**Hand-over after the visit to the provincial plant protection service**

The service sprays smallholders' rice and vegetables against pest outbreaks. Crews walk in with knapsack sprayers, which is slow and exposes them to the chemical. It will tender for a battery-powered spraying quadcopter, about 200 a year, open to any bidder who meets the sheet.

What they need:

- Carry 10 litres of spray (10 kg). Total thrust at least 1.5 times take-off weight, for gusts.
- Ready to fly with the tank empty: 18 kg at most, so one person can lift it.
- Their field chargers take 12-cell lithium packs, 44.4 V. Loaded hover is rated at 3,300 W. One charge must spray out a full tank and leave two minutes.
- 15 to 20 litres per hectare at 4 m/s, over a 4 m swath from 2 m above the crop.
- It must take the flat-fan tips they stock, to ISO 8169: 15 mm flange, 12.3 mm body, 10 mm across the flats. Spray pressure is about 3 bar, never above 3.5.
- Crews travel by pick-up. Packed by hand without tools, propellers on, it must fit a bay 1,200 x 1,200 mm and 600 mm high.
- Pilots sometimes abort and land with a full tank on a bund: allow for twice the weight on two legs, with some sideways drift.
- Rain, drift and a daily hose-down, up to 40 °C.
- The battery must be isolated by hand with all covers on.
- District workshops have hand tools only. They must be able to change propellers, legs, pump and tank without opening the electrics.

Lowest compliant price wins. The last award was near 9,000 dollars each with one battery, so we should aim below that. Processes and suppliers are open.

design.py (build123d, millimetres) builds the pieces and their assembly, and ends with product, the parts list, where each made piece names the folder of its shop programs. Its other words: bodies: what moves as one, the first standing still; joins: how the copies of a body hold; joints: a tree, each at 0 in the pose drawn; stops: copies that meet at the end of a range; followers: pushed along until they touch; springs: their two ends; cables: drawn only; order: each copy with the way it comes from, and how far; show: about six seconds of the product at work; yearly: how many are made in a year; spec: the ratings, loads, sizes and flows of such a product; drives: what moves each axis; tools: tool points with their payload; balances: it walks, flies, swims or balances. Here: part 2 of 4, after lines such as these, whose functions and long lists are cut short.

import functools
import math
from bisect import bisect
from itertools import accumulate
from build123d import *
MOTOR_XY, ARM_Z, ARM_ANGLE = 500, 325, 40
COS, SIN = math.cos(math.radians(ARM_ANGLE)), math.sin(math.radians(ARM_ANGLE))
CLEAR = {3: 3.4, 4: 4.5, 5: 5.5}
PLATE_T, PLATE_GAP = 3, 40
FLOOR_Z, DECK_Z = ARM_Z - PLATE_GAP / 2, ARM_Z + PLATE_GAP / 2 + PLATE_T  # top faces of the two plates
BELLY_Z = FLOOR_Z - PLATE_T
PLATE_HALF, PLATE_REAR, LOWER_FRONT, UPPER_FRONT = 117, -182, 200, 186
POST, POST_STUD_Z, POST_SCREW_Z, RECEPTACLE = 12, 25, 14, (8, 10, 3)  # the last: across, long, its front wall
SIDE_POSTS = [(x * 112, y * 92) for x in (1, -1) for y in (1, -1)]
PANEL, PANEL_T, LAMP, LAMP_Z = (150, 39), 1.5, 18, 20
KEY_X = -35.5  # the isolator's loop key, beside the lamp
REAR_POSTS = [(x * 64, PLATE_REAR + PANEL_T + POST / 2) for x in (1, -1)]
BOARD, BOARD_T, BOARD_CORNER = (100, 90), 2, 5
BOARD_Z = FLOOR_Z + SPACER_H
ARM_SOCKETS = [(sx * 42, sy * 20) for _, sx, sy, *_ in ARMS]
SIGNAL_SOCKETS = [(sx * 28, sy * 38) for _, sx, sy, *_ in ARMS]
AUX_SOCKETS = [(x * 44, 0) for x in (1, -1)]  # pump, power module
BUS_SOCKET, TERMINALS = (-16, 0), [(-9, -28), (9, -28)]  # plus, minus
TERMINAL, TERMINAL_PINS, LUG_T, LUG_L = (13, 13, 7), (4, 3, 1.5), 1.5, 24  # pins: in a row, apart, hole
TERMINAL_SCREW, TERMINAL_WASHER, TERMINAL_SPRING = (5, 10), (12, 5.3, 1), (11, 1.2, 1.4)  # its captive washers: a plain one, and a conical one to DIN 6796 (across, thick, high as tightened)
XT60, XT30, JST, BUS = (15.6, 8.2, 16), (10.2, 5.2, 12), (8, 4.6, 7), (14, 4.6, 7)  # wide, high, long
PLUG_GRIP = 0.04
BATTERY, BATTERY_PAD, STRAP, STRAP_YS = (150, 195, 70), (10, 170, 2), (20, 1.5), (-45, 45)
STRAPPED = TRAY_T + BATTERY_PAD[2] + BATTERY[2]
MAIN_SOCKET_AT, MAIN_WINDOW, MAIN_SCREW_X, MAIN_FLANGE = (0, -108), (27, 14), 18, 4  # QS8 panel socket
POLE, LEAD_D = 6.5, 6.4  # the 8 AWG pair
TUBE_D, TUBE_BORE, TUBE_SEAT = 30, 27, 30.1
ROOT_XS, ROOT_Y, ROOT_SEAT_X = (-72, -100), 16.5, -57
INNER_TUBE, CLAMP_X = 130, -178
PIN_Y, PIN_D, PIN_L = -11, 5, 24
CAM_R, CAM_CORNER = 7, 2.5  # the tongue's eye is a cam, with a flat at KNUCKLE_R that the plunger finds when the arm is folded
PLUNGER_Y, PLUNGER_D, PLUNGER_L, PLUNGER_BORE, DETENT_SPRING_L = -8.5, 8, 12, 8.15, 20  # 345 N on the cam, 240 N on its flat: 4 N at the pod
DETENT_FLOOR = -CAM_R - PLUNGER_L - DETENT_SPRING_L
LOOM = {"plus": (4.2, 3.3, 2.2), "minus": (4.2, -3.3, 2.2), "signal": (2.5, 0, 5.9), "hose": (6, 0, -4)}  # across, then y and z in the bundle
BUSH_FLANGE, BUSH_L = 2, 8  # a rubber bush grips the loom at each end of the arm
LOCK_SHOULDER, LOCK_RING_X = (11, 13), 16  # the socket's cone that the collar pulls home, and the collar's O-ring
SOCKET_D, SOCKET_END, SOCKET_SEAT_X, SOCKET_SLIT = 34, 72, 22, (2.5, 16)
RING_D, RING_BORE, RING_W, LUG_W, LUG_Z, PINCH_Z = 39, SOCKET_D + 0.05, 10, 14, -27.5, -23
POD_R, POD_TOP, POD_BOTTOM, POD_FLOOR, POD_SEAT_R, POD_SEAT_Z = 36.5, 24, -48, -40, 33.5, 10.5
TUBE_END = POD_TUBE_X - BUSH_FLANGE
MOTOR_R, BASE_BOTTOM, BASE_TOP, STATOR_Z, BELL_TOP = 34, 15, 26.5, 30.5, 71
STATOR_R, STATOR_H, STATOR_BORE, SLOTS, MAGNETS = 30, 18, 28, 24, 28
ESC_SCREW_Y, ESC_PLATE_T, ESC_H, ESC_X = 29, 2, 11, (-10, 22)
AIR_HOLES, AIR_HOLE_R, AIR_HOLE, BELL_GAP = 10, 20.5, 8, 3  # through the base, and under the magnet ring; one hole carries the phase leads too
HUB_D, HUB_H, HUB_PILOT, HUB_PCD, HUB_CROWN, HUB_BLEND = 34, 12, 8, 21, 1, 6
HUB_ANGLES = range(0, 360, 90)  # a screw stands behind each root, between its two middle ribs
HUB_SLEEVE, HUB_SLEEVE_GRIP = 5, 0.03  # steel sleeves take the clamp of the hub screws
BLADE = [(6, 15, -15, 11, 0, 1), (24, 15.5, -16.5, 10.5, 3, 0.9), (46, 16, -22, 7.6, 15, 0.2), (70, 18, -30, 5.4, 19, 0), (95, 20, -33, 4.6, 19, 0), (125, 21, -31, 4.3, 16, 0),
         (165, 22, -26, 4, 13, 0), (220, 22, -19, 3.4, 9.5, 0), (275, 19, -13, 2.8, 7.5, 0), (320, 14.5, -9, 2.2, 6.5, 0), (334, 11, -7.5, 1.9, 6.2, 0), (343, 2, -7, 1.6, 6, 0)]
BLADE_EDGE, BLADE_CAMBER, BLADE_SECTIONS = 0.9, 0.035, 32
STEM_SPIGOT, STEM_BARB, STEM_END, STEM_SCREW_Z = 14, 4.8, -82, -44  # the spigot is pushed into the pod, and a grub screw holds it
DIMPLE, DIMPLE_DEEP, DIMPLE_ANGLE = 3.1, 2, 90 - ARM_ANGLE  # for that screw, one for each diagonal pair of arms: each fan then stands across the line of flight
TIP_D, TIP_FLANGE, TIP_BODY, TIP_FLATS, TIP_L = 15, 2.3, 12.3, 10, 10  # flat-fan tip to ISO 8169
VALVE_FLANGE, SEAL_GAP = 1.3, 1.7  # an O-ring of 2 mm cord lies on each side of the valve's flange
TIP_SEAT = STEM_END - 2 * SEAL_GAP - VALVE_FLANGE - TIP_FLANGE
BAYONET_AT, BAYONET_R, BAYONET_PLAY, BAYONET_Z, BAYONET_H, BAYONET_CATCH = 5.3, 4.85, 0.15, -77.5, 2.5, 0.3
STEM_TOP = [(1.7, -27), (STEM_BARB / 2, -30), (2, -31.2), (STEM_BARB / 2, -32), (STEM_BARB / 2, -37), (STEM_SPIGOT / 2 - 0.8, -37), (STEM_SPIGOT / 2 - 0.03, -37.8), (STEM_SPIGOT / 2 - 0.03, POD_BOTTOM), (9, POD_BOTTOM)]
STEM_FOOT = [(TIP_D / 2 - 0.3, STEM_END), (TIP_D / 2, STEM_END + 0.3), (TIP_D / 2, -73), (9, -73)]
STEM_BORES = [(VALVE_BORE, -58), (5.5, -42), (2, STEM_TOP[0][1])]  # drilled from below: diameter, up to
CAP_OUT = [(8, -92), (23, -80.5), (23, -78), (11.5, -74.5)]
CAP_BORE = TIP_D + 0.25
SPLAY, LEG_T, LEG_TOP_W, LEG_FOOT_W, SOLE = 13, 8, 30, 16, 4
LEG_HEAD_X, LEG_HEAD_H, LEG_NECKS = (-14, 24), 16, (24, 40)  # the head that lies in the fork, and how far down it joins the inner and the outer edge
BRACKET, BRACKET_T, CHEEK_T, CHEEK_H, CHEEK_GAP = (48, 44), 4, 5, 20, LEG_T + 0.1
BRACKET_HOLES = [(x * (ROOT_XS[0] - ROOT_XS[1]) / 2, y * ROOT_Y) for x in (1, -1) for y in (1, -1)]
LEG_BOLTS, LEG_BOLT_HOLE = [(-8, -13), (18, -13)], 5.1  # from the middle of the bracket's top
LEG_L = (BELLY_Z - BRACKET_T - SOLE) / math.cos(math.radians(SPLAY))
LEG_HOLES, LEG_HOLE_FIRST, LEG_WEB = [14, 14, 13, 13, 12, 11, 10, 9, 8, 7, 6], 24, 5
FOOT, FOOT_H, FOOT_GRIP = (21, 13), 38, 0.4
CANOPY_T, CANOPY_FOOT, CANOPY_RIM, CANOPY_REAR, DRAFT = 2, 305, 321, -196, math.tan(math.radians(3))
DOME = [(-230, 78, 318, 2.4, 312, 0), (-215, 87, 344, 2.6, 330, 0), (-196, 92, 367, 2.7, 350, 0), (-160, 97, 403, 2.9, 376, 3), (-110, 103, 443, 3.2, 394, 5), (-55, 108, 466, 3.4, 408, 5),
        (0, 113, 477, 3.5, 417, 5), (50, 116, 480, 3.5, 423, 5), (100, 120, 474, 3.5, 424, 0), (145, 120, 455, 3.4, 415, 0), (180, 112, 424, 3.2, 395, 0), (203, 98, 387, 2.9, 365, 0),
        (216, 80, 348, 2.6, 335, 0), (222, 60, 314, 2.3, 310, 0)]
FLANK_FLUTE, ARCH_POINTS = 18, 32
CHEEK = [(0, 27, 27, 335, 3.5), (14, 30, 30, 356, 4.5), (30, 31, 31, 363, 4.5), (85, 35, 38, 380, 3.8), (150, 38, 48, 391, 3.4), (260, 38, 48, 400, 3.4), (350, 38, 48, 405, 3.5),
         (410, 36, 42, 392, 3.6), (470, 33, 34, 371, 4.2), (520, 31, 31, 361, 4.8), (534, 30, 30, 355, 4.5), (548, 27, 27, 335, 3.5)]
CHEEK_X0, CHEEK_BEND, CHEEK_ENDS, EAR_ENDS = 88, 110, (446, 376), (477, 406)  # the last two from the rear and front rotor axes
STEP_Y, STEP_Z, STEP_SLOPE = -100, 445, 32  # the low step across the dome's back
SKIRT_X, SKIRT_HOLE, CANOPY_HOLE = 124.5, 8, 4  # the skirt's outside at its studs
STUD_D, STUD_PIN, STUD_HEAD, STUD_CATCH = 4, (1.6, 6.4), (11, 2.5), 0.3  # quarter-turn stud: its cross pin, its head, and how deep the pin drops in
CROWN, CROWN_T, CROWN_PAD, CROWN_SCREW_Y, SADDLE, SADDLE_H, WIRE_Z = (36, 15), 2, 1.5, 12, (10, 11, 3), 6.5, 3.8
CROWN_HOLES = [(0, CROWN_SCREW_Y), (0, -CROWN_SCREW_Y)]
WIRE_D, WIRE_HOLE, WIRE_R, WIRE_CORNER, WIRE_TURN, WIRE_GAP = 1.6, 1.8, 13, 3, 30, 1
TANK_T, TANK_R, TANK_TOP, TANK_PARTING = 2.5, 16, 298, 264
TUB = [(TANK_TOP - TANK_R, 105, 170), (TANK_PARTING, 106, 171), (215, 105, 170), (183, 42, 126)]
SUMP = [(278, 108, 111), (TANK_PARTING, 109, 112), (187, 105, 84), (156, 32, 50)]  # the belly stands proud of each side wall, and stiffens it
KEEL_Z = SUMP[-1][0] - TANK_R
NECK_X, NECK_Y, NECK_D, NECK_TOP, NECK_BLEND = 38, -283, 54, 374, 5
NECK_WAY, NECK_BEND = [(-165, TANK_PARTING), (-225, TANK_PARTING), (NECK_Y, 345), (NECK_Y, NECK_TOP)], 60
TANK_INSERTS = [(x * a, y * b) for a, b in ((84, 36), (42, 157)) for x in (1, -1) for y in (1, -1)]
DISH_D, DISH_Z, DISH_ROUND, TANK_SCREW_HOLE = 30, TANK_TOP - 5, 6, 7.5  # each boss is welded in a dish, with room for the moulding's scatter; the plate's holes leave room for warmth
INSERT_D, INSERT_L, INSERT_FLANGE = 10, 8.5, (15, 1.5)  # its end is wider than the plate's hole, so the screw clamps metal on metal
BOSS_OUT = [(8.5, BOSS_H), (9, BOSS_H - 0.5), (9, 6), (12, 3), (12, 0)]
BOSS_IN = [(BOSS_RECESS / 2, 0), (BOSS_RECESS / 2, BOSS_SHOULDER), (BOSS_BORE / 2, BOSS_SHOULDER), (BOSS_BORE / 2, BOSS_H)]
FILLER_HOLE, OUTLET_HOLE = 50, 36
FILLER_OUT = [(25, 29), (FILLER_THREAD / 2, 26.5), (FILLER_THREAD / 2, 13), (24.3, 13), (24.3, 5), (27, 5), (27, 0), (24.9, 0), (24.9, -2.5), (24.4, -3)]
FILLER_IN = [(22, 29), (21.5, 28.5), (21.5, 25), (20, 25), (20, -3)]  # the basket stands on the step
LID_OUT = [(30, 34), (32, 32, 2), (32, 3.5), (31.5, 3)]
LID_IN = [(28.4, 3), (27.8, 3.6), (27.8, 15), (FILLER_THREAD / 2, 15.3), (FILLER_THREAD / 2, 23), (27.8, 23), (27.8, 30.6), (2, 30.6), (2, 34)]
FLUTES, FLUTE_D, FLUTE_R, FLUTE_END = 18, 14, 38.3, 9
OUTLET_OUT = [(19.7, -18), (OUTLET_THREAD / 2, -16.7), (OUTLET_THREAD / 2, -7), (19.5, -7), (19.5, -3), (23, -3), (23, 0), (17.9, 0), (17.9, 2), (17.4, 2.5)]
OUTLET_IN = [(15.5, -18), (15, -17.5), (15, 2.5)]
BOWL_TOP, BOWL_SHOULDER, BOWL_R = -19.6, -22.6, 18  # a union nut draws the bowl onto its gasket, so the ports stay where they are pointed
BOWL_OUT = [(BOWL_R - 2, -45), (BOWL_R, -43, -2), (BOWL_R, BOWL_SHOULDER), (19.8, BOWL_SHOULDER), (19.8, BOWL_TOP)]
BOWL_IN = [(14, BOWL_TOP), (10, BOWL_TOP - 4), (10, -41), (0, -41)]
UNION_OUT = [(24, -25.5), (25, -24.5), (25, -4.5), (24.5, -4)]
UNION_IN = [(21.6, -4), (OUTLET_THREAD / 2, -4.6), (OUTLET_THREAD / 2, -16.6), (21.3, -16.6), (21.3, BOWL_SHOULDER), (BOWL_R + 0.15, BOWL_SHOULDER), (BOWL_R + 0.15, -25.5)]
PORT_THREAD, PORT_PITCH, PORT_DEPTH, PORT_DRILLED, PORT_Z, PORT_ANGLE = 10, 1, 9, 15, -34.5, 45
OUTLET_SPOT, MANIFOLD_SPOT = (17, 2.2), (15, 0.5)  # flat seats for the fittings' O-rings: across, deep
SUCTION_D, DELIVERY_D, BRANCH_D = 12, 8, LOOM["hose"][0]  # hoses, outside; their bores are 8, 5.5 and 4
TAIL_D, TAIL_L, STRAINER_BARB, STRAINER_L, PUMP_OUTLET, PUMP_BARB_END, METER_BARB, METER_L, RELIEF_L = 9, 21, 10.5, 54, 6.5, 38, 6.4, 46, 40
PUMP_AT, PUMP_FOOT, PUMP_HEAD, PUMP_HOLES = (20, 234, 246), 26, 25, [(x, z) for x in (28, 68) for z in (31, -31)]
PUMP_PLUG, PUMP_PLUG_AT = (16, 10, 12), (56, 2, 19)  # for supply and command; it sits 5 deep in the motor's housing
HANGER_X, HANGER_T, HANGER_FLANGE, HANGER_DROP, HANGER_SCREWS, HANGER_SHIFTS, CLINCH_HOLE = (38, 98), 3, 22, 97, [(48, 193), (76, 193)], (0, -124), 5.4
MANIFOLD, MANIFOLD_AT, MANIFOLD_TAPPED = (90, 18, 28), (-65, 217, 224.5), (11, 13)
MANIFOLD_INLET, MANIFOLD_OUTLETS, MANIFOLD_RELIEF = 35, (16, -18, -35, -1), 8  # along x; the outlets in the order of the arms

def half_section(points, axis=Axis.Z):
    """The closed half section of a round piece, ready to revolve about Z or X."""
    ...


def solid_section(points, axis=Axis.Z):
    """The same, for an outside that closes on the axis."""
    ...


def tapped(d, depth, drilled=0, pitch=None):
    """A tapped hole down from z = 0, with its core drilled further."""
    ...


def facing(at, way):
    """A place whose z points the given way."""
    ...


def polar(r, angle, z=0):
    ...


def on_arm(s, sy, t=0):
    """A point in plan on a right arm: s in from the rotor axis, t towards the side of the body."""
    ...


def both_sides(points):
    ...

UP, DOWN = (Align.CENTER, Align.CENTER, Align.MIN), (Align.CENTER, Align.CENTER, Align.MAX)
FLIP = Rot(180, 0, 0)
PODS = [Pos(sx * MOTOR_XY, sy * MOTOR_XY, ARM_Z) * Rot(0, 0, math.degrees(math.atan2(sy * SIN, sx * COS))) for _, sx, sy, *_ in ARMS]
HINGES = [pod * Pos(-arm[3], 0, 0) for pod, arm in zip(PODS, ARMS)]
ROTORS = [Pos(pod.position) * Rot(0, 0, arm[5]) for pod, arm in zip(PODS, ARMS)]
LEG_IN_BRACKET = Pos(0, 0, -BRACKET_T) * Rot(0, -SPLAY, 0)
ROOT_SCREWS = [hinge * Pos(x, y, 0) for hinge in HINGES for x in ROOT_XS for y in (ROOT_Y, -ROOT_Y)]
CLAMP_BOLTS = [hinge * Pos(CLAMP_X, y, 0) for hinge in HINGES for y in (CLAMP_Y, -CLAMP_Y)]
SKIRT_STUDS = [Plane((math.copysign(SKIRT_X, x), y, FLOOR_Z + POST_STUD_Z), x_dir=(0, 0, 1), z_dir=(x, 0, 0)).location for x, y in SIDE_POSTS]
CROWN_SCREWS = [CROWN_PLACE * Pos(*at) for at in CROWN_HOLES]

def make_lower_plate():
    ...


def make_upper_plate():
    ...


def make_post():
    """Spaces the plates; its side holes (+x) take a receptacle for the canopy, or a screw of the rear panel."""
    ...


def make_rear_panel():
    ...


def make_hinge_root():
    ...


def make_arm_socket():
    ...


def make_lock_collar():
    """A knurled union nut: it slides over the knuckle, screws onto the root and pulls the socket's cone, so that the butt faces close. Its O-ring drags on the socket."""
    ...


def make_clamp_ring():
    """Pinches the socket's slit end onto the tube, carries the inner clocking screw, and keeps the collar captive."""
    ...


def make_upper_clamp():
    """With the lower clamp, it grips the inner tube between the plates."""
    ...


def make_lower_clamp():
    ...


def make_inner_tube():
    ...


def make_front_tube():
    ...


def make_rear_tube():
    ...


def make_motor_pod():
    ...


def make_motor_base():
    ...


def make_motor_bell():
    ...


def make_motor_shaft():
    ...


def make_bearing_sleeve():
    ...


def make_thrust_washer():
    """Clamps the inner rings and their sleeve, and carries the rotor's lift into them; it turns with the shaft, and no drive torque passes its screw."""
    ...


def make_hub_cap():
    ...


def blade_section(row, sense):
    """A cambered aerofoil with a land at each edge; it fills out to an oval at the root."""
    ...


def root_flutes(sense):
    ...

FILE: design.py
def propeller_blank(sense):
    """Two blades with deep roots on a hub, as moulded but for the flutes; z = 0 is the middle of the hub."""
    blade = Solid.make_loft([blade_section(row, sense) for row in even(BLADE, BLADE_SECTIONS)])
    end_r = HUB_D / 2 - HUB_CROWN
    with BuildPart() as part:
        with BuildSketch(Plane.YZ):  # the rim is crowned, for draft both ways
            with BuildLine():
                ThreePointArc((end_r, -HUB_H), (HUB_D / 2, 0), (end_r, HUB_H))
                Polyline((end_r, HUB_H), (0, HUB_H), (0, -HUB_H), (end_r, -HUB_H))
            make_face()
        revolve(axis=Axis.Z)
        with PolarLocations(0, 2):
            add(blade)
        fillet(part.edges(Select.NEW), HUB_BLEND)
        with Locations(*[face.offset(HUB_H / 2) for face in (Plane.XY, -Plane.XY)]):  # the blends run out in the hub's two faces
            Cylinder(HUB_D / 2 + HUB_BLEND, HUB_H, align=UP, mode=Mode.SUBTRACT)
        with PolarLocations(HUB_PCD / 2, len(HUB_ANGLES)):
            Hole(HUB_SLEEVE / 2 - 0.25)
    return part.part


def make_propeller(sense):
    with BuildPart() as part:
        add(propeller_blank(sense))
        add(root_flutes(sense), mode=Mode.SUBTRACT)
        Hole(HUB_PILOT / 2 + 0.01)
        with PolarLocations(HUB_PCD / 2, len(HUB_ANGLES)):
            Hole((HUB_SLEEVE - HUB_SLEEVE_GRIP) / 2)
    return part.part


def make_anticlockwise_propeller():
    return make_propeller(1)


def make_clockwise_propeller():
    return make_propeller(-1)


# ---------------------------------------------------------------- nozzles
def bayonet_outline():
    """The stem's foot with its two lugs."""
    with BuildSketch() as sketch:
        Circle(TIP_D / 2)
        with PolarLocations(BAYONET_AT, 2):
            Circle(BAYONET_R)
        fillet([v for v in sketch.vertices() if abs(v.Y) > 1], 1.6)
    return sketch.sketch


def tip_outline(play=0):
    """A spray tip's body, with the flats that lie along its fan."""
    with BuildSketch() as sketch:
        Circle(TIP_BODY / 2 + 2.5 * play)
        Rectangle(TIP_D, TIP_FLATS + 2 * play, mode=Mode.INTERSECT)
        if play:
            fillet([v for v in sketch.vertices() if abs(v.Y) > 1], 2.1)
    return sketch.sketch


DIMPLES = [facing(polar(STEM_SPIGOT / 2, a, STEM_SCREW_Z), polar(1, a)) for a in (DIMPLE_ANGLE, -DIMPLE_ANGLE)]


def make_nozzle_stem():
    with BuildPart() as part:
        revolve(solid_section([*STEM_TOP, *STEM_FOOT[::-1]]), Axis.Z)
        extrude(Pos(0, 0, BAYONET_Z) * bayonet_outline(), -BAYONET_H)
        for d, top in STEM_BORES:
            revolve(half_section([(0, STEM_END), (d / 2, STEM_END), (d / 2, top), (0, top + 0.3 * d)]), Axis.Z, mode=Mode.SUBTRACT)
        with Locations(*DIMPLES):
            Hole(DIMPLE / 2, DIMPLE_DEEP)
    return part.part


BAYONET_WAY, BAYONET_FLOOR = 2 * (BAYONET_R + BAYONET_PLAY), BAYONET_Z - BAYONET_H - 2 * BAYONET_CATCH - 0.2  # the lugs' way through the cap


def make_nozzle_cap():
    """The flared bayonet cap. It is keyed to the tip's flats and clamps tip, valve and seals to the stem; the lugs enter on y and lock on x."""
    bottom, top = CAP_OUT[0][1], CAP_OUT[-1][1]
    with BuildPart() as part:
        revolve(solid_section(CAP_OUT), Axis.Z)
        with Locations((0, 0, top)):
            Hole(CAP_BORE / 2, top - TIP_SEAT)
        extrude(Pos(0, 0, bottom) * tip_outline(0.1), top - bottom, mode=Mode.SUBTRACT)
        with BuildSketch(Plane.XY.offset(BAYONET_FLOOR)):
            with PolarLocations(0, 2):
                Rectangle(CAP_BORE, CAP_BORE, align=Align.MIN)
            Circle(BAYONET_AT + BAYONET_WAY / 2, mode=Mode.INTERSECT)
        extrude(amount=BAYONET_Z - BAYONET_CATCH - BAYONET_FLOOR, mode=Mode.SUBTRACT)
        for angle, ceiling in ((0, BAYONET_Z), (90, top)):
            with Locations((0, 0, BAYONET_FLOOR)), PolarLocations(BAYONET_AT, 2, angle):
                Cylinder(BAYONET_WAY / 2, ceiling - BAYONET_FLOOR, align=UP, mode=Mode.SUBTRACT)
    return part.part


# ---------------------------------------------------------------- legs
def in_leg(x, z):
    """A point of the bracket, in the leg's flat."""
    return tuple((LEG_IN_BRACKET.inverse() * Pos(x, 0, z)).position)[::2]


LEG_PINS = [in_leg(*at) for at in LEG_BOLTS]


def leg_outline(less=0):
    """The leg in the flat, hanging from the origin; its head and its end lie level once it is splayed."""
    slope, (inner, outer) = math.tan(math.radians(SPLAY)), LEG_NECKS
    head = [in_leg(LEG_HEAD_X[end], -BRACKET_T - down) for end, down in ((1, LEG_HEAD_H), (1, 0), (0, 0), (0, LEG_HEAD_H - 3))]
    edges = [(side * ((LEG_TOP_W + (LEG_FOOT_W - LEG_TOP_W) * down / LEG_L) / 2 - less), -down) for side, down in ((-1, inner), (-1, LEG_L), (1, LEG_L), (1, outer))]
    with BuildSketch() as sketch:
        Polygon(*head, *[(x, y - x * slope) for x, y in edges], align=None)
        fillet(sketch.vertices(), 2)
    return sketch.sketch


def leg_windows():
    with BuildSketch() as sketch:
        for d, before in zip(LEG_HOLES, accumulate((d + LEG_WEB for d in LEG_HOLES), initial=LEG_HOLE_FIRST)):
            with Locations((0, -before - d / 2)):
                Circle(d / 2)
    return sketch.sketch


def make_leg():
    with BuildPart() as part:
        extrude(leg_outline(), LEG_T / 2, both=True)
        extrude(leg_windows(), LEG_T, both=True, mode=Mode.SUBTRACT)
        with Locations(*LEG_PINS):
            Hole(LEG_BOLT_HOLE / 2)
    return part.part


def bracket_outlines():
    """The flange, and the fork in plan before it is slotted."""
    with BuildSketch() as flange:
        RectangleRounded(*BRACKET, 5)
    with BuildSketch() as fork:
        with Locations((sum(LEG_HEAD_X) / 2, 0)):
            RectangleRounded(LEG_HEAD_X[1] - LEG_HEAD_X[0], CHEEK_GAP + 2 * CHEEK_T, 2)
    return flange.sketch, fork.sketch


def make_leg_bracket():
    """A fork: the leg's head stands against the flange, and two bolts pass through both cheeks."""
    flange, fork = bracket_outlines()
    with BuildPart() as part:
        extrude(flange, -BRACKET_T)
        extrude(fork, -CHEEK_H)
        with Locations((0, 0, -BRACKET_T)):
            Box(BRACKET[0], CHEEK_GAP, CHEEK_H, align=DOWN, mode=Mode.SUBTRACT)
        with Locations(*BRACKET_HOLES):
            Hole(CLEAR[4] / 2)
        with Locations(*[facing((x, 0, z), (0, 1, 0)) for x, z in LEG_BOLTS]):
            Hole(LEG_BOLT_HOLE / 2)
    return part.part


def make_foot():
    """A rubber sleeve along z, from the leg's end up; the sole lies flat on the floor."""
    with BuildPart() as part:
        with BuildSketch(Plane.XY.offset(FOOT_H)):
            RectangleRounded(FOOT[0] + 1.5, FOOT[1], 3)
        with BuildSketch(Plane.XY.offset(-3 * SOLE)):
            RectangleRounded(FOOT[0] - 0.5, FOOT[1] - 0.5, 3)
        loft()
        split(bisect_by=Plane(Rot(0, SPLAY, 0) * Pos(0, 0, -SOLE)))
        extrude(Plane.XZ * Pos(0, LEG_L) * leg_outline(FOOT_GRIP), LEG_T / 2 - FOOT_GRIP, both=True, mode=Mode.SUBTRACT)
    return part.part


# ---------------------------------------------------------------- canopy
def arch(y0, y1, top, n, foot, flute_z=0, flute=0):
    """An arch across X: y0 to y1 wide at its foot, n full (2 is an ellipse), its sides leaning in by the draft, and fluted."""
    y, half, high = (y0 + y1) / 2, (y1 - y0) / 2, top - foot
    lean = DRAFT * high
    turns = [k * math.pi / 400 for k in range(401)]
    rise = [abs(math.sin(t)) ** (2 / n) if 0 < k < 400 else 0 for k, t in enumerate(turns)]
    hollow = [flute * math.exp(-((foot + high * r - flute_z) / FLANK_FLUTE) ** 2) for r in rise]
    fine = [Vector(0, y + (half - lean * r - h) * math.copysign(abs(math.cos(t)) ** (2 / n), math.cos(t)), foot + high * r) for t, r, h in zip(turns, rise, hollow)]
    run = [0, *accumulate((b - a).length for a, b in zip(fine, fine[1:]))]
    spots = [(bisect(run, s := run[-1] * k / ARCH_POINTS) - 1, s) for k in range(1, ARCH_POINTS)]
    return [fine[0], *(fine[i] + (fine[i + 1] - fine[i]) * ((s - run[i]) / (run[i + 1] - run[i])) for i, s in spots), fine[-1]]


def even(rows, count):
    """Rows at even steps, on curves that pass through the given ones and never overshoot them."""
    steps = [math.hypot(b[0] - a[0], max(abs(v - u) for u, v in zip(a[1:], b[1:]))) for a, b in zip(rows, rows[1:])]
    rates = [[(v - u) / h for u, v in zip(a, b)] for a, b, h in zip(rows, rows[1:], steps)]
    slopes = [rates[0], *([2 * p * q / (p + q) if p * q > 0 else 0 for p, q in zip(a, b)] for a, b in zip(rates, rates[1:])), rates[-1]]
    out = []
    for i in range(count):
        s, k = i * sum(steps) / (count - 1), 0
        while k < len(steps) - 1 and s > steps[k]:
            s, k = s - steps[k], k + 1
        t, h = s / steps[k], steps[k]
        out.append([(1 + 2 * t) * (1 - t) ** 2 * a + t * (1 - t) ** 2 * h * p + t * t * (3 - 2 * t) * b + t * t * (t - 1) * h * q for a, b, p, q in zip(rows[k], rows[k + 1], slopes[k], slopes[k + 1])])
    return out


def vault(planes, arches, wall):
    """A smooth solid through arches that stand on their planes; with a wall, the room inside it."""
    grid = [[plane.from_local_coords(p) for p in points] for plane, points in zip(planes, arches)]
    wires = []
    for i, (plane, row) in enumerate(zip(planes, grid)):
        before, after, points = grid[max(i - 1, 0)], grid[min(i + 1, len(grid) - 1)], []
        for k, p in enumerate(row):
            inward = (after[k] - before[k]).cross(row[min(k + 1, len(row) - 1)] - row[max(k - 1, 0)]).normalized()
            if i in (0, len(grid) - 1):
                inward -= plane.x_dir * inward.dot(plane.x_dir)
            q = p + inward * wall
            points.append(q if 0 < k < len(row) - 1 else Vector(q.X, q.Y, p.Z - wall))
        wires.append(Wire([Edge.make_spline(points, parameters=list(range(len(points)))), Edge.make_line(points[-1], points[0])]))
    return Solid.make_loft(wires)


@functools.cache
def canopy_body(wall):
    """The dome and its two cheeks as one lump; with a wall, the room inside, which is the forming tool."""
    rows = even(DOME, 36)
    dome = vault([Plane((0, y, 0), x_dir=(0, 1, 0), z_dir=(0, 0, 1)) for y, *_ in rows], [arch(-w, w, top, n, CANOPY_FOOT, *flute) for _, w, top, n, *flute in rows], wall)
    knee = (MOTOR_XY - CHEEK_X0) / COS
    with BuildLine() as spine:
        FilletPolyline(on_arm(CHEEK_ENDS[0], -1), on_arm(knee, -1), on_arm(knee, 1), on_arm(CHEEK_ENDS[1], 1), radius=CHEEK_BEND)
    way, rows = spine.wire(), even(CHEEK, 44)
    planes = [Plane(way @ (s / CHEEK[-1][0]), x_dir=way % (s / CHEEK[-1][0]), z_dir=(0, 0, 1)) for s, *_ in rows]
    cheek = vault(planes, [arch(-outside, inside, top, n, CANOPY_FOOT - 1) for _, outside, inside, top, n in rows], wall)
    with BuildPart() as part:
        add(dome)
        with BuildSketch(Plane.YZ):
            with Locations(Pos(STEP_Y, STEP_Z) * Rot(0, 0, STEP_SLOPE) * Pos(wall * 0.4, -wall)):
                Polygon((0, 0), (20, 20), (-80, 20), (-80, 0), align=None)
        extrude(amount=PLATE_HALF, both=True, mode=Mode.SUBTRACT)
        add([cheek, cheek.mirror(Plane.YZ)])
    return part.part

def canopy_trim():
    """The routed line in plan: across the back of the dome and across the four ears."""
    rear, front = EAR_ENDS
    inner = on_arm(rear, -1, -46)
    right = [(inner[0] - 33, CANOPY_REAR), inner, on_arm(rear, -1, 50), on_arm(front, 1, 50), on_arm(front, 1, -50)]
    with BuildSketch() as sketch:
        Polygon(*both_sides(right), align=None)
        fillet(sketch.vertices().filter_by_position(Axis.Y, CANOPY_REAR - 1, CANOPY_REAR + 1), 20)
    return sketch.sketch


def make_canopy():
    with BuildPart() as part:
        add(canopy_body(0))
        add(canopy_body(CANOPY_T), mode=Mode.SUBTRACT)
        extrude(Plane.XY.offset(CANOPY_RIM) * canopy_trim(), 200, mode=Mode.INTERSECT)
        with Locations(*SKIRT_STUDS):
            Hole(SKIRT_HOLE / 2, 6)
        with Locations(*CROWN_SCREWS):
            Hole(CANOPY_HOLE / 2, 6)
    return part.part


def crown_outline(margin=0):
    with BuildSketch() as sketch:
        SlotOverall(CROWN[0] + 2 * margin, CROWN[1] + 2 * margin, rotation=90)
        with Locations(*CROWN_HOLES):
            Circle(CLEAR[3] / 2, mode=Mode.SUBTRACT)
    return sketch.sketch


def make_crown_pad():
    with BuildPart() as part:
        extrude(crown_outline(2), CROWN_PAD)
    return part.part


def make_crown_plate():
    with BuildPart() as part:
        extrude(crown_outline(), CROWN_T)
        with BuildSketch():
            RectangleRounded(*SADDLE)
        extrude(amount=SADDLE_H)
        with Locations(facing((0, 0, WIRE_Z), (1, 0, 0))):
            Hole(WIRE_HOLE / 2)
    return part.part


WIRE_FLAT = (WIRE_R - WIRE_CORNER) * math.sin(math.radians(WIRE_TURN))


def make_pull_ring():
    """A D-ring that lifts the canopy off."""
    with BuildPart() as part:
        with BuildLine(Plane.XZ) as way:
            first = Line((WIRE_GAP / 2, 0), (WIRE_FLAT, 0))
            corner = JernArc(first @ 1, first % 1, WIRE_CORNER, WIRE_TURN)
            bow = JernArc(corner @ 1, corner % 1, WIRE_R, 360 - 2 * WIRE_TURN)
            last = JernArc(bow @ 1, bow % 1, WIRE_CORNER, WIRE_TURN)
            Line(last @ 1, (-WIRE_GAP / 2, 0))
        with BuildSketch(Plane.YZ.offset(WIRE_GAP / 2)):
            Circle(WIRE_D / 2)
        sweep(path=way.wire())
    return part.part


# ---------------------------------------------------------------- tank and plumbing
def tank_lump(rows, wall):
    with BuildPart() as part:
        for z, half_width, half_length in rows:
            with BuildSketch(Plane.XY.offset(z)):
                Rectangle(2 * half_width, 2 * half_length)
        loft(ruled=True)
        offset(amount=TANK_R - wall)
    return part.part


def neck_way():
    with BuildLine() as way:
        FilletPolyline(*[(NECK_X, y, z) for y, z in NECK_WAY], radius=NECK_BEND)
    return way.wire()


@functools.cache
def tank_body(wall):
    """Tub, sump and filler neck as one lump, with the dishes for the bosses; with a wall, the room inside."""
    way = neck_way()
    with BuildPart() as part:
        add([tank_lump(TUB, wall), tank_lump(SUMP, wall)])
        with BuildSketch(Plane(way @ 0, z_dir=way % 0)):
            Circle(NECK_D / 2 - wall)
        sweep(path=way)
        root = [e for e in part.edges(Select.NEW) if e.center().Y > NECK_WAY[1][0] + 30 and math.hypot((e @ 0.5).X - NECK_X, (e @ 0.5).Z - TANK_PARTING) < NECK_D / 2 + 1]
        fillet(root, NECK_BLEND + wall)
        with BuildPart(mode=Mode.PRIVATE) as dish:
            Cone(DISH_D / 2 + 0.4 * wall, DISH_D / 2 + 0.4 * wall + 10, 10, align=UP)
            fillet(dish.edges().sort_by(Axis.Z)[0], 2 + wall)
        with Locations(*[(x, y, DISH_Z - wall) for x, y in TANK_INSERTS]):
            add(dish.part, mode=Mode.SUBTRACT)
        fillet(part.edges(Select.NEW), DISH_ROUND - wall)
    return part.part


def make_tank():
    with BuildPart() as part:
        add(tank_body(0))
        add(tank_body(TANK_T), mode=Mode.SUBTRACT)
        with Locations((NECK_X, NECK_Y, NECK_TOP)):
            Hole(FILLER_HOLE / 2, 4)
        with Locations((0, 0, KEEL_Z)):
            Hole(OUTLET_HOLE / 2, 6)
    return part.part


def make_tank_boss():
    """Spun onto the tank's top in a jig, with its insert in it: the tank hangs on the insert's flange, and its wall stays closed."""
    with BuildPart() as part:
        revolve(half_section([*BOSS_OUT, *BOSS_IN]), Axis.Z)
    return part.part


def make_filler_spout():
    """Spin-welded into the tank's neck."""
    with BuildPart() as part:
        revolve(half_section([*FILLER_OUT, *FILLER_IN[::-1]]), Axis.Z)
    return part.part


def make_filler_cap():
    with BuildPart() as part:
        revolve(half_section([*LID_OUT, *LID_IN]), Axis.Z)
        with Locations((0, 0, FLUTE_END)), PolarLocations(FLUTE_R, FLUTES):
            Cylinder(FLUTE_D / 2, LID_OUT[0][1], align=UP, mode=Mode.SUBTRACT)
    return part.part


def make_outlet_spout():
    """Spin-welded into the sump."""
    with BuildPart() as part:
        revolve(half_section([*OUTLET_OUT, *OUTLET_IN[::-1]]), Axis.Z)
    return part.part


BOWL_PORTS = [facing(polar(BOWL_R - OUTLET_SPOT[1], a, PORT_Z), polar(1, a)) for a in (0, 90)]  # suction, return


def make_outlet_cap():
    with BuildPart() as part:
        revolve(half_section([(0, BOWL_OUT[0][1]), *BOWL_OUT, *BOWL_IN]), Axis.Z)
        with Locations(*BOWL_PORTS):
            Cylinder(OUTLET_SPOT[0] / 2, OUTLET_SPOT[1], align=UP, mode=Mode.SUBTRACT)
            add(tapped(PORT_THREAD, 10, pitch=PORT_PITCH), mode=Mode.SUBTRACT)
    return part.part


def make_outlet_nut():
    """Knurled outside."""
    with BuildPart() as part:
        revolve(half_section([*UNION_OUT, *UNION_IN]), Axis.Z)
    return part.part


# the inlet, the four arms, the relief valve, the gallery's plug
MANIFOLD_PORTS = [*[((x, 0, MANIFOLD[2] / 2), (0, 0, 1)) for x in (MANIFOLD_INLET, *MANIFOLD_OUTLETS)],
                  ((MANIFOLD_RELIEF, 0, -MANIFOLD[2] / 2), (0, 0, -1)), ((MANIFOLD_SPOT[1] - MANIFOLD[0] / 2, 0, 0), (-1, 0, 0))]
MANIFOLD_SCREWS = [(PUMP_AT[0] + HANGER_SHIFTS[1] + x - MANIFOLD_AT[0], -MANIFOLD[1] / 2, PUMP_AT[2] + z - MANIFOLD_AT[2]) for x, z in PUMP_HOLES if z < 0]
GALLERY_L = MANIFOLD[0] - 8


def make_manifold():
    *branches, end = (facing(*port) for port in MANIFOLD_PORTS)
    with BuildPart() as part:
        Box(*MANIFOLD)
        with Locations(end):
            add(tapped(PORT_THREAD, PORT_DEPTH, GALLERY_L, PORT_PITCH), mode=Mode.SUBTRACT)
            Cylinder(MANIFOLD_SPOT[0] / 2, MANIFOLD_SPOT[1], align=UP, mode=Mode.SUBTRACT)
        with Locations(*branches):
            add(tapped(PORT_THREAD, PORT_DEPTH, PORT_DRILLED, PORT_PITCH), mode=Mode.SUBTRACT)
        with Locations(*[facing(at, (0, -1, 0)) for at in MANIFOLD_SCREWS]):
            add(tapped(4, *MANIFOLD_TAPPED), mode=Mode.SUBTRACT)
    return part.part


HANGER_Y = PUMP_AT[1] - PUMP_FOOT  # its front face


def make_pump_bracket():
    t, y, z = HANGER_T, HANGER_Y, BELLY_Z
    with BuildPart() as part:
        with BuildSketch(Plane.YZ.offset(HANGER_X[0])) as side:
            Polygon((y, z), (y - HANGER_FLANGE, z), (y - HANGER_FLANGE, z - t), (y - t, z - t), (y - t, z - HANGER_DROP), (y, z - HANGER_DROP), align=None)
            fillet(side.vertices().sort_by_distance((y - t, z - t, 0))[0], t)
            fillet(side.vertices().sort_by_distance((y, z, 0))[0], 2 * t)
        extrude(amount=HANGER_X[1] - HANGER_X[0])
        with Locations(*[(*at, z) for at in HANGER_SCREWS]):
            Hole(CLINCH_HOLE / 2, 2 * t)
        with Locations(*[facing((PUMP_AT[0] + a, y, PUMP_AT[2] + b), (0, 1, 0)) for a, b in PUMP_HOLES]):
            Hole(CLEAR[4] / 2, 2 * t)
    return part.part


# ---------------------------------------------------------------- standard parts
def make_screw(kind, d, length):
    head, high, key = {"cap": {3: (5.5, 3, 2.5), 4: (7, 4, 3)}, "button": {3: (5.7, 1.65, 2), 4: (7.6, 2.2, 2.5), 5: (9.5, 2.75, 3)}, "sunk": {3: (6.72, 0, 2)}, "grub": {3: (3, 0, 1.5)}}[kind][d]
    r, tip = d / 2, [(d / 2, 0.12 * d - length), (0.38 * d, -length)]
    top = {"cap": [(head / 2 - 0.3, high), (head / 2, high - 0.3), (head / 2, 0), (r, 0)], "button": [(0.4 * d, high), (head / 2, 0.15 * high, 0.62 * head), (head / 2, 0), (r, 0)],
           "sunk": [(head / 2, 0), (r, r - head / 2)], "grub": [(r, 0)]}[kind]
    with BuildPart() as part:
        revolve(solid_section(top + tip), Axis.Z)
        with BuildSketch(Plane.XY.offset(high)):
            RegularPolygon(key / 2, 6, major_radius=False)
        extrude(amount=-0.55 * key, mode=Mode.SUBTRACT)
    return part.part


STUD_GRIP = SKIRT_X - SIDE_POSTS[0][0] - POST / 2  # from the skirt's outside to the post


def make_canopy_stud():
    """A quarter-turn stud with a knurled head, locked; z = 0 is the skirt's outside."""
    (head, high), pin_z = STUD_HEAD, STUD_CATCH - STUD_GRIP - RECEPTACLE[2] - STUD_PIN[0] / 2
    with BuildPart() as part:
        revolve(solid_section([(head / 2 - 0.3, 1 + high), (head / 2, 0.7 + high), (head / 2, 1), (STUD_D / 2, 1), (STUD_D / 2, pin_z - 1.2), (STUD_D / 2 - 0.6, pin_z - 1.8)]), Axis.Z)
        with Locations((0, 0, pin_z)):
            Cylinder(STUD_PIN[0] / 2, STUD_PIN[1], rotation=(0, 90, 0))
    return part.part


def make_stud_receptacle():
    """The stud's pin enters by the slot and drops into the groove across it; the ramps between the two are left out."""
    across, long, wall = RECEPTACLE
    with BuildPart() as part:
        Cylinder(across / 2 + 0.02, long, align=DOWN)
        Hole(STUD_D / 2 + 0.1)
        Box(STUD_PIN[0] + 0.3, STUD_PIN[1] + 0.3, long, align=DOWN, mode=Mode.SUBTRACT)
        with Locations((0, 0, -wall)):
            Cylinder(STUD_PIN[1] / 2 + 0.3, long, align=DOWN, mode=Mode.SUBTRACT)
        with Locations((0, 0, STUD_CATCH - wall - STUD_PIN[0] / 2)):
            Cylinder(STUD_PIN[0] / 2, STUD_PIN[1] + 0.3, rotation=(0, 90, 0), mode=Mode.SUBTRACT)
    return part.part


def make_canopy_buffer():
    """A grommet that cushions the canopy, springs the stud and keeps it captive: the pin draws back into its hollow."""
    inside = -CANOPY_T
    return make_round([(STUD_D / 2, 1.2), (5.5, 1.2), (5.5, 0), (SKIRT_HOLE / 2, 0), (SKIRT_HOLE / 2, inside), (4.8, inside), (4.8, -STUD_GRIP - 0.3), (3.3, -STUD_GRIP - 0.3), (3.3, inside), (STUD_D / 2, inside)])


def make_hose_clamp(barb, hose):
    """A band with its ear; the wall of the hose that it squeezes on the barb is drawn as part of it."""
    with BuildPart() as part:
        with BuildSketch():
            Circle(hose / 2 + 0.7)
            with Locations((hose / 2 + 1.2, 0)):
                RectangleRounded(2.6, 3.4, 0.8)
            Circle(barb / 2, mode=Mode.SUBTRACT)
        extrude(amount=min(hose / 4 + 0.5, 3), both=True)
    return part.part


def make_cable_clip():
    with BuildPart() as part:
        Box(14, 10, 6.5, align=UP)
        with Locations((0, 0, 0.8)):
            Box(11, 10, 4.5, align=UP, mode=Mode.SUBTRACT)
    return part.part


def make_tube_bush():
    """A slit rubber plug that grips each lead and the hose; it enters the tube along z, and its flange keeps the tube's end off the metal."""
    with BuildPart() as part:
        revolve(solid_section([(TUBE_D / 2, -BUSH_FLANGE), (TUBE_D / 2, 0), (TUBE_BORE / 2 + 0.2, 0), (TUBE_BORE / 2 + 0.2, BUSH_L - 1), (TUBE_BORE / 2 - 0.5, BUSH_L)]), Axis.Z)
        for d, y, z in LOOM.values():
            with Locations((y, z)):
                Hole(d / 2)
    return part.part


def make_pillar(high):
    with BuildPart() as part:
        with BuildSketch():
            RegularPolygon(2.75, 6, major_radius=False)
        extrude(amount=high)
        Hole(1.5)
    return part.part


def make_clinch_nut():
    return make_round([(2, 2), (3.95, 2), (3.95, 0), (CLINCH_HOLE / 2, 0), (CLINCH_HOLE / 2, -0.9), (2, -0.9)])


def make_lock_nut(d):
    flats, steel, high = {3: (5.5, 2.4, 4), 4: (7, 3.2, 5), 5: (8, 4.7, 6.2)}[d]
    with BuildPart() as part:
        with BuildSketch():
            RegularPolygon(flats / 2, 6, major_radius=False)
        extrude(amount=steel)
        Cylinder(0.46 * flats, high, align=UP)
        Hole(d / 2)
    return part.part


def make_ring(outside, bore, high):
    with BuildPart() as part:
        Cylinder(outside / 2, high, align=UP)
        Hole(bore / 2)
    return part.part


def make_round(points):
    with BuildPart() as part:
        revolve(half_section(points), Axis.Z)
    return part.part


def make_o_ring(bore, cord):
    with BuildPart() as part:
        Torus((bore + cord) / 2, cord / 2)
    return part.part


def make_circlip():
    with BuildPart() as part:
        with BuildSketch():
            Circle(12.6)
            with Locations((0.6, 0)):
                Circle(9.9, mode=Mode.SUBTRACT)
            Rectangle(14, 4, align=(Align.MIN, Align.CENTER), mode=Mode.SUBTRACT)
        extrude(amount=1.2)
    return part.part


def make_case(size, corner, edge=0):
    """A cased unit that stands on z = 0."""
    with BuildPart() as part:
        with BuildSketch():
            RectangleRounded(*size[:2], corner)
        extrude(amount=size[2])
        if edge:
            fillet(part.edges().group_by(Axis.Z)[-1], edge)
    return part.part


# ---------------------------------------------------------------- bought units
def make_stator():
    with BuildPart() as part:
        with BuildSketch():
            Circle(STATOR_R)
            Circle(STATOR_R - 1.3, mode=Mode.SUBTRACT)
            with PolarLocations(STATOR_R, SLOTS, 180 / SLOTS):
                Rectangle(4, 1.8, mode=Mode.SUBTRACT)
            with PolarLocations(23, SLOTS):
                Rectangle(12, 2.6)
            Circle(18)
            Circle(STATOR_BORE / 2, mode=Mode.SUBTRACT)
        extrude(amount=STATOR_H)
        with BuildSketch(Plane.XY.offset(-3)):
            with PolarLocations(23.3, SLOTS):
                Trapezoid(6.4, 9.6, 83, rotation=90)
        extrude(amount=STATOR_H + 6)
    return part.part


def make_magnet_ring():
    with BuildPart() as part:
        with Locations((0, 0, BASE_TOP + BELL_GAP)):
            Cylinder(MOTOR_R, 53 - BASE_TOP - BELL_GAP, align=UP)
        Hole(32.5)
        with Locations((0, 0, STATOR_Z)), PolarLocations(STATOR_R + 1.6, MAGNETS):
            Box(2.2, 5.6, STATOR_H, align=UP)
    return part.part


def make_speed_controller():
    """A potted board that hangs under its heat plate; the plate's ears lie on z = 0, on heat paste."""
    start, end = ESC_X
    with BuildPart() as part:
        Cylinder(POD_SEAT_R - 0.5, ESC_PLATE_T, align=UP)
        with Locations(((start + end) / 2, 0, 0)):
            Box(end - start + 4, 2 * POD_SEAT_R, ESC_PLATE_T, align=UP, mode=Mode.INTERSECT)
        with BuildSketch():
            with Locations(((start + end) / 2, 0)):
                RectangleRounded(end - start, 44, 5)
        extrude(amount=-ESC_H)
        with Locations((0, ESC_SCREW_Y), (0, -ESC_SCREW_Y)):
            Hole(1.6)
    return part.part


def make_spray_tip():
    with BuildPart() as part:
        Cylinder(TIP_D / 2, TIP_FLANGE, align=UP)
        extrude(tip_outline(), -TIP_L / 2)
        revolve(solid_section([(TIP_FLATS / 2 - 0.5, -TIP_L / 2), (2, -TIP_L)]), Axis.Z)
        revolve(solid_section([(3, TIP_FLANGE), (3, -4), (0.6, 2 - TIP_L), (0.6, -TIP_L)]), Axis.Z, mode=Mode.SUBTRACT)
        with Locations((0, 0, -TIP_L)):
            Box(12, 1.6, 1.6, rotation=(45, 0, 0), mode=Mode.SUBTRACT)
    return part.part


PORT_STUB = [(PORT_THREAD / 2 - 0.6, -7), (PORT_THREAD / 2, -6.4), (PORT_THREAD / 2, 0)]  # M10 x 1, down from z = 0


def make_fitting(hose):
    """A push-in fitting whose M10 x 1 stub points down from z = 0."""
    with BuildPart() as part:
        revolve(solid_section([*PORT_STUB, (hose / 2 + 2.7, 0), (hose / 2 + 2.7, 12), (hose / 2 + 1, 12), (hose / 2 + 1, 13.5), (hose / 2 + 2.7, 13.5), (hose / 2 + 2.7, 15)]), Axis.Z)
        with BuildSketch():
            RegularPolygon(hose / 2 + 3, 6, major_radius=False)
        extrude(amount=6)
        Hole(hose / 2 - 1)
    return part.part


def make_hose_tail():
    with BuildPart() as part:
        revolve(solid_section([*PORT_STUB, (TAIL_D / 2, 0), (TAIL_D / 2, TAIL_L - 3), (TAIL_D / 2 - 0.8, TAIL_L)]), Axis.Z)
        with BuildSketch():
            RegularPolygon(7, 6, major_radius=False)
        extrude(amount=6)
        Hole(3)
    return part.part


def make_strainer():
    """A line strainer on a swivel stub: cock with its lever, the screen in a bowl that unscrews sideways, then the barb. Ball and screen are left out."""
    with BuildPart() as part:
        revolve(solid_section([*PORT_STUB, (7.5, 0), (7.5, 11), (10, 11), (10, STRAINER_L - 14), (STRAINER_BARB / 2, STRAINER_L - 14), (STRAINER_BARB / 2, STRAINER_L - 2), (STRAINER_BARB / 2 - 0.8, STRAINER_L)]), Axis.Z)
        with Locations(facing((0, 0, STRAINER_L - 24), (0, 1, 0))):
            Cylinder(9, 12, align=UP)
            with Locations((0, 0, 12)):
                add(make_round([(0, 0), (11, 0), (11, 18), (8, 21), (0, 21)]))
        with Locations((-9, 0, 19)):
            Box(6, 5, 14, align=(Align.MAX, Align.CENTER, Align.CENTER))
        Hole(3)
    return part.part


def make_filler_basket():
    """Its mesh is left out."""
    with BuildPart() as part:
        revolve(half_section([(21.3, 2), (21.3, 0), (19.7, 0), (17, -30), (0, -30), (0, -29), (16, -29), (18.8, 2)]), Axis.Z)
        with Locations((0, 0, -4)), PolarLocations(18, 8):
            Box(8, 10, 22, align=DOWN, mode=Mode.SUBTRACT)
    return part.part


def make_relief_valve():
    """Drawn shut, with its push-in outlet at the end and the button that bleeds the pump at its side."""
    with BuildPart() as part:
        revolve(solid_section([*PORT_STUB, (8.5, 0), (8.5, RELIEF_L - 12), (DELIVERY_D / 2 + 2.7, RELIEF_L - 12), (DELIVERY_D / 2 + 2.7, RELIEF_L)]), Axis.Z)
        with Locations(facing((0, 0, 14), (0, -1, 0))):
            Cylinder(4, 14, align=UP)
        with Locations((0, 0, RELIEF_L), Pos(0, 0, PORT_STUB[0][1]) * FLIP):
            Hole(3, 12)
    return part.part


def make_port_plug():
    with BuildPart() as part:
        revolve(solid_section([*PORT_STUB, (7, 0), (7, 3)]), Axis.Z)
        with BuildSketch(Plane.XY.offset(3)):
            RegularPolygon(2.5, 6, major_radius=False)
        extrude(amount=-5, mode=Mode.SUBTRACT)
    return part.part


def make_pump():
    with BuildPart() as part:
        with BuildSketch(Plane.YZ.offset(-23)):
            RectangleRounded(46, 2 * PUMP_HEAD, 8)
        extrude(amount=61)
        with BuildSketch(Plane.YZ.offset(38)):
            with Locations((2, 0)):
                Circle(24)
        extrude(amount=62)
        with Locations((48, -PUMP_FOOT, 0)):
            Box(56, 7, 76, align=(Align.CENTER, Align.MIN, Align.CENTER))
        Cylinder(PUMP_OUTLET / 2, PUMP_BARB_END, align=UP)
        Hole(2.2)
        with Locations(Pos(0, 0, -PUMP_HEAD) * FLIP):
            add(tapped(PORT_THREAD, PORT_DEPTH, pitch=PORT_PITCH), mode=Mode.SUBTRACT)
        with Locations((0, 2, 0)):
            add(make_pump_rotor(0.5), mode=Mode.SUBTRACT)
        with Locations(PUMP_PLUG_AT):
            Box(*PUMP_PLUG, align=UP, mode=Mode.SUBTRACT)
        with Locations(*[facing((x, -PUMP_FOOT, z), (0, -1, 0)) for x, z in PUMP_HOLES]):
            add(tapped(4, 7), mode=Mode.SUBTRACT)
    return part.part


def make_pump_rotor(room=0):
    """Rotor, shaft and eccentric; with room, the space that they turn in."""
    with BuildPart() as part:
        revolve(solid_section([(4 + room / 10, 12 - room), (4 + room / 10, 50 - room), (15 + room, 50 - room), (15 + room, 84 + room), (4 + room / 10, 84 + room), (4 + room / 10, 99.5 + room)], Axis.X), Axis.X)
        with Locations((24, 0, 0 if room else 1.5)):
            Cylinder(11 if room else 9, 8 + 2 * room, rotation=(0, 90, 0))
    return part.part


def make_flow_meter():
    with BuildPart() as part:
        revolve(solid_section([*PORT_STUB, (8.5, 0), (8.5, METER_L - 14), (METER_BARB / 2, METER_L - 14), (METER_BARB / 2, METER_L)]), Axis.Z)
        Hole(2)
    return part.part


def make_socket(wide, high, long):
    """A keyed socket that lies on z = 0, its mouth towards +x."""
    with BuildPart() as part:
        with BuildSketch(Plane.YZ.offset(-long / 2)) as end:
            Rectangle(wide, high, align=(Align.CENTER, Align.MIN))
            chamfer(end.vertices().group_by(Axis.X)[0], high / 5)
        extrude(amount=long)
        with Locations((0, 0, high / 2)):
            Box(long, wide - 2.4, high - 2.4, align=(Align.MIN, Align.CENTER, Align.CENTER), mode=Mode.SUBTRACT)
    return part.part


def make_plug(wide, high, long):
    """The plug of that socket, pushed home."""
    with BuildPart() as part:
        with BuildSketch(Plane.YZ.offset(long / 2)) as end:
            Rectangle(wide, high, align=(Align.CENTER, Align.MIN))
            chamfer(end.vertices().group_by(Axis.X)[0], high / 5)
        extrude(amount=long / 2)
        with Locations((0, 0, high / 2)):
            Box(long / 2, wide - 2.4 + PLUG_GRIP, high - 2.4 + PLUG_GRIP, align=(Align.MIN, Align.CENTER, Align.CENTER))
    return part.part


def make_main_socket():
    """It lies behind its panel, and is screwed from the front into the nuts in its flange."""
    with BuildPart() as part:
        with BuildSketch():
            RectangleRounded(2 * MAIN_SCREW_X + 8, MAIN_WINDOW[1] + 4, 4)
        extrude(amount=MAIN_FLANGE)
        with Locations((0, 0, -6)):
            add(make_case((*MAIN_WINDOW, 16), 2))
        Box(MAIN_WINDOW[0] - 3, MAIN_WINDOW[1] - 3, 10, align=UP, mode=Mode.SUBTRACT)
        with Locations((MAIN_SCREW_X, 0), (-MAIN_SCREW_X, 0)):
            Hole(1.5)
    return part.part


def make_terminal():
    with BuildPart() as part:
        Box(*TERMINAL, align=UP)
        Hole(2.5)
    return part.part


def make_terminal_screw():
    """Its plain washer lies on z = 0; tightened to 2.2 N m, the conical washer keeps the lug pressed on its terminal as the joint settles."""
    (across, thick, high), seat, r = TERMINAL_SPRING, TERMINAL_WASHER[2], TERMINAL_SCREW[0] / 2
    with BuildPart() as part:
        with Locations((0, 0, seat + high)):
            add(make_screw("button", *TERMINAL_SCREW))
        revolve(solid_section([(r, seat + high), (across / 2, seat + thick), (across / 2, seat), (across / 2 - 0.3, seat), (r, seat + high - thick)]), Axis.Z)
        add(make_ring(*TERMINAL_WASHER))
    return part.part


def make_cable_lug():
    """Its palm lies on z = 0, and its barrel points along -y."""
    with BuildPart() as part:
        with BuildSketch():
            with Locations((0, -3)):
                SlotOverall(17, 11, rotation=90)
        extrude(amount=LUG_T)
        with Locations(facing((0, -LUG_L, LUG_T / 2), (0, 1, 0))):
            Cylinder(LEAD_D / 2 + 1, LUG_L - 9, align=UP)
        Hole(2.65)
    return part.part


def make_main_plug():
    with BuildPart() as part:
        Box(MAIN_WINDOW[0] - 3 + PLUG_GRIP, MAIN_WINDOW[1] - 3 + PLUG_GRIP, 10, align=UP)
        with Locations((0, 0, 10)):
            add(make_case((*MAIN_WINDOW, 16), 2))
    return part.part


def make_strap():
    """Webbing drawn tight round the battery and the tray's floor, with its buckle."""
    wide, thick = STRAP
    with BuildPart() as part:
        with BuildSketch(Plane.XZ) as band:
            with Locations((0, -thick)):
                Rectangle(BATTERY[0] + 2 * thick, STRAPPED + 2 * thick, align=(Align.CENTER, Align.MIN))
            fillet(band.vertices().group_by(Axis.Y)[-1], 6 + thick)
            fillet(band.vertices().group_by(Axis.Y)[0], thick)
            with Locations((0, STRAPPED)):
                Rectangle(30, 5, align=(Align.CENTER, Align.MIN))
        extrude(amount=wide / 2, both=True)
        with BuildSketch(Plane.XZ) as inside:
            Rectangle(BATTERY[0], STRAPPED, align=(Align.CENTER, Align.MIN))
            fillet(inside.vertices().group_by(Axis.Y)[-1], 6)
        extrude(amount=wide, both=True, mode=Mode.SUBTRACT)
    return part.part


def make_status_lamp():
    with BuildPart() as part:
        add(make_case((LAMP, LAMP, PANEL_T + 1.5), 2, 1))
        Box(LAMP + 8, LAMP + 8, 8, align=DOWN)
    return part.part


HUB_HOLES = [rotor * Pos(polar(HUB_PCD / 2, a, BELL_TOP)) for rotor in ROTORS for a in HUB_ANGLES]
ARM_PLUGS = [Pos(x, y, BOARD_Z + BOARD_T) * Rot(0, 0, 0 if x > 0 else 180) for x, y in ARM_SOCKETS]
AUX_PLUGS = [Pos(x, y, BOARD_Z + BOARD_T) * Rot(0, 0, 0 if x > 0 else 180) for x, y in AUX_SOCKETS]
BUS_PLUG = Pos(*BUS_SOCKET, BOARD_Z + BOARD_T) * Rot(0, 0, 180)
SIGNAL_PLUGS = [Pos(x, y, BOARD_Z + BOARD_T) * Rot(0, 0, math.copysign(90, y)) for x, y in SIGNAL_SOCKETS]
LUGS = [Pos(*at, BOARD_Z + BOARD_T + TERMINAL[2]) for at in TERMINALS]
NECK, KEEL = Pos(NECK_X, NECK_Y, NECK_TOP), Pos(0, 0, KEEL_Z) * Rot(0, 0, PORT_ANGLE)
OUTLET_PORT, RETURN_PORT = (KEEL * port for port in BOWL_PORTS)
METER_PORT, *BRANCH_PORTS, RELIEF_PORT, PLUG_PORT = (Pos(MANIFOLD_AT) * Plane(at, x_dir=(0, 0, 1) if way[0] else (1, 0, 0), z_dir=way).location for at, way in MANIFOLD_PORTS)
PUMP_INLET = Pos(PUMP_AT) * Pos(0, 0, -PUMP_HEAD) * FLIP
ALONG_X = Plane.YZ.location
RING_IN_ARM, CLAMP_IN_ARM = Pos(SOCKET_END - RING_W, 0, 0) * ALONG_X, Pos(CLAMP_X, 0, 0) * ALONG_X
MOUTH_X = ROOT_SEAT_X - INNER_TUBE
PANEL_PLACE = Pos(0, PLATE_REAR + PANEL_T, FLOOR_Z) * Rot(90, 0, 0)
KEY_PLACE, MAIN_PLACE = PANEL_PLACE * Pos(KEY_X, LAMP_Z, -MAIN_FLANGE), Pos(*MAIN_SOCKET_AT, DECK_Z - PLATE_T - MAIN_FLANGE)
VALVE_Z, WASHER_T = TIP_SEAT + TIP_FLANGE + SEAL_GAP, 2

if __name__ == "__main__":
    root, socket, collar, clamp_ring, pod = make_hinge_root(), make_arm_socket(), make_lock_collar(), make_clamp_ring(), make_motor_pod()
    inner_tube, front_tube, rear_tube, lower_clamp, upper_clamp = make_inner_tube(), make_front_tube(), make_rear_tube(), make_lower_clamp(), make_upper_clamp()
    base, bell, shaft, sleeve, thrust_washer, hub_cap = make_motor_base(), make_motor_bell(), make_motor_shaft(), make_bearing_sleeve(), make_thrust_washer(), make_hub_cap()
    anticlockwise, clockwise = make_anticlockwise_propeller(), make_clockwise_propeller()
    stem, nozzle_cap, leg, bracket, foot, post = make_nozzle_stem(), make_nozzle_cap(), make_leg(), make_leg_bracket(), make_foot(), make_post()
    stator, magnets, controller, circlip, tip, strap = make_stator(), make_magnet_ring(), make_speed_controller(), make_circlip(), make_spray_tip(), make_strap()
    screw, nut, ring, pillar = functools.cache(make_screw), functools.cache(make_lock_nut), functools.cache(make_ring), functools.cache(make_pillar)
    sockets, plugs = {size: make_socket(*size) for size in (XT60, XT30, JST, BUS)}, {size: make_plug(*size) for size in (XT60, XT30, JST, BUS)}
    o_ring, nozzle_seal, fitting, cable_clip, tube_bush = make_o_ring(SOCKET_D, 1.5), make_o_ring(11, 2), make_fitting(BRANCH_D), make_cable_clip(), make_tube_bush()

    main_socket, main_plug, terminal, terminal_screw, lug = make_main_socket(), make_main_plug(), make_terminal(), make_terminal_screw(), make_cable_lug()
    stud, receptacle, buffer, boss, hanger, clinch_nut = make_canopy_stud(), make_stud_receptacle(), make_canopy_buffer(), make_tank_boss(), make_pump_bracket(), make_clinch_nut()
    ferrule = ring(7.4, STEM_BARB, 4)  # it passes the pod's hole; drawn with the wall of the hose that it squeezes
    pin, plunger = (make_round([(0, 0), (0.4 * d, 0), (d / 2, 0.1 * d), (d / 2, long - 0.1 * d), (0.4 * d, long), (0, long)]) for d, long in ((PIN_D, PIN_L), (PLUNGER_D, PLUNGER_L)))
    valve = make_round([(1.5, 0), (TIP_D / 2, 0), (TIP_D / 2, VALVE_FLANGE), (4, VALVE_FLANGE), (4, 22), (1.5, 22)])
    grommet = make_round([(6, -1.5), (8, -1.5), (9.2, -0.3), (9.2, 0), (8, 0), (8, PLATE_T), (10, PLATE_T), (10, PLATE_T + 1.5), (6, PLATE_T + 1.5)])
    insert = make_round([(2.5, 0), (INSERT_D / 2 - 0.4, 0), (INSERT_D / 2, -1), (INSERT_D / 2, INSERT_FLANGE[1] - INSERT_L), (INSERT_FLANGE[0] / 2, INSERT_FLANGE[1] - INSERT_L), (INSERT_FLANGE[0] / 2, -INSERT_L), (2.5, -INSERT_L)])
    grip = PLATE_GAP / 2 + PLATE_T

    assembly = Compound(children=[
        Pos(0, 0, BELLY_Z) * make_lower_plate(),  # Lower plate-1
        Pos(0, 0, DECK_Z - PLATE_T) * make_upper_plate(),  # Upper plate-1
        *[Pos(x, y, FLOOR_Z) * Rot(0, 0, 0 if x > 0 else 180) * post for x, y in SIDE_POSTS],  # Post
        *[Pos(x, y, FLOOR_Z) * Rot(0, 0, -90) * post for x, y in REAR_POSTS],  # Post
        *[Pos(x, y, ARM_Z) * side * Pos(0, 0, grip) * screw("button", 3, 8) for side in (FLIP, Location()) for x, y in SIDE_POSTS + REAR_POSTS],  # Post screw
        PANEL_PLACE * make_rear_panel(),  # Rear panel-1
        *[PANEL_PLACE * Pos(x, POST_SCREW_Z, PANEL_T) * screw("button", 3, 8) for x, _ in REAR_POSTS],  # Panel screw
        PANEL_PLACE * Pos(0, LAMP_Z, 0) * make_status_lamp(),  # Status lamp-1
        KEY_PLACE * main_socket,  # Key socket-1
        KEY_PLACE * main_plug,  # Loop key-1
        *[PANEL_PLACE * Pos(KEY_X + x * MAIN_SCREW_X, LAMP_Z, PANEL_T) * screw("button", 3, 6) for x in (1, -1)],  # Key bolt
        *[hinge * root for hinge in HINGES],  # Hinge root
        *[at * Pos(0, 0, grip) * screw("button", 4, 12) for at in ROOT_SCREWS],  # Root screw
        *[at * FLIP * Pos(0, 0, grip) * screw("button", 4, 12) for at in ROOT_SCREWS[:8]],  # Root screw
        *[at * FLIP * Pos(0, 0, grip + BRACKET_T) * screw("button", 4, 16) for at in ROOT_SCREWS[8:]],  # Long root screw
        *[hinge * Pos(MOUTH_X, 0, 0) * inner_tube for hinge in HINGES],  # Inner tube
        *[hinge * Pos(MOUTH_X, 0, 0) * ALONG_X * tube_bush for hinge in HINGES],  # Tube bush
        *[at * Pos(TUBE_END, 0, 0) * Rot(0, 0, 180) * ALONG_X * tube_bush for at in PODS],  # Tube bush
        *[hinge * FLIP * CLAMP_IN_ARM * lower_clamp for hinge in HINGES],  # Lower clamp
        *[hinge * CLAMP_IN_ARM * upper_clamp for hinge in HINGES],  # Upper clamp
        *[at * FLIP * Pos(0, 0, grip) * screw("button", 3, 8) for at in CLAMP_BOLTS],  # Clamp screw
        *[at * Pos(0, 0, grip) * screw("cap", 3, 30) for at in CLAMP_BOLTS],  # Clamp bolt
        *[hinge * Pos(0, PIN_Y, -PIN_L / 2) * pin for hinge in HINGES],  # Hinge pin
        *[hinge * Pos(DETENT_FLOOR, PLUNGER_Y, 0) * ALONG_X * ring(PLUNGER_D - 0.2, 4.2, DETENT_SPRING_L) for hinge in HINGES],  # Detent spring
        *[hinge * Pos(-CAM_R - PLUNGER_L, PLUNGER_Y, 0) * ALONG_X * plunger for hinge in HINGES],  # Detent plunger
        *[hinge * facing((LOCK_RING_X, 0, 0), (1, 0, 0)) * o_ring for hinge in HINGES],  # Collar O-ring
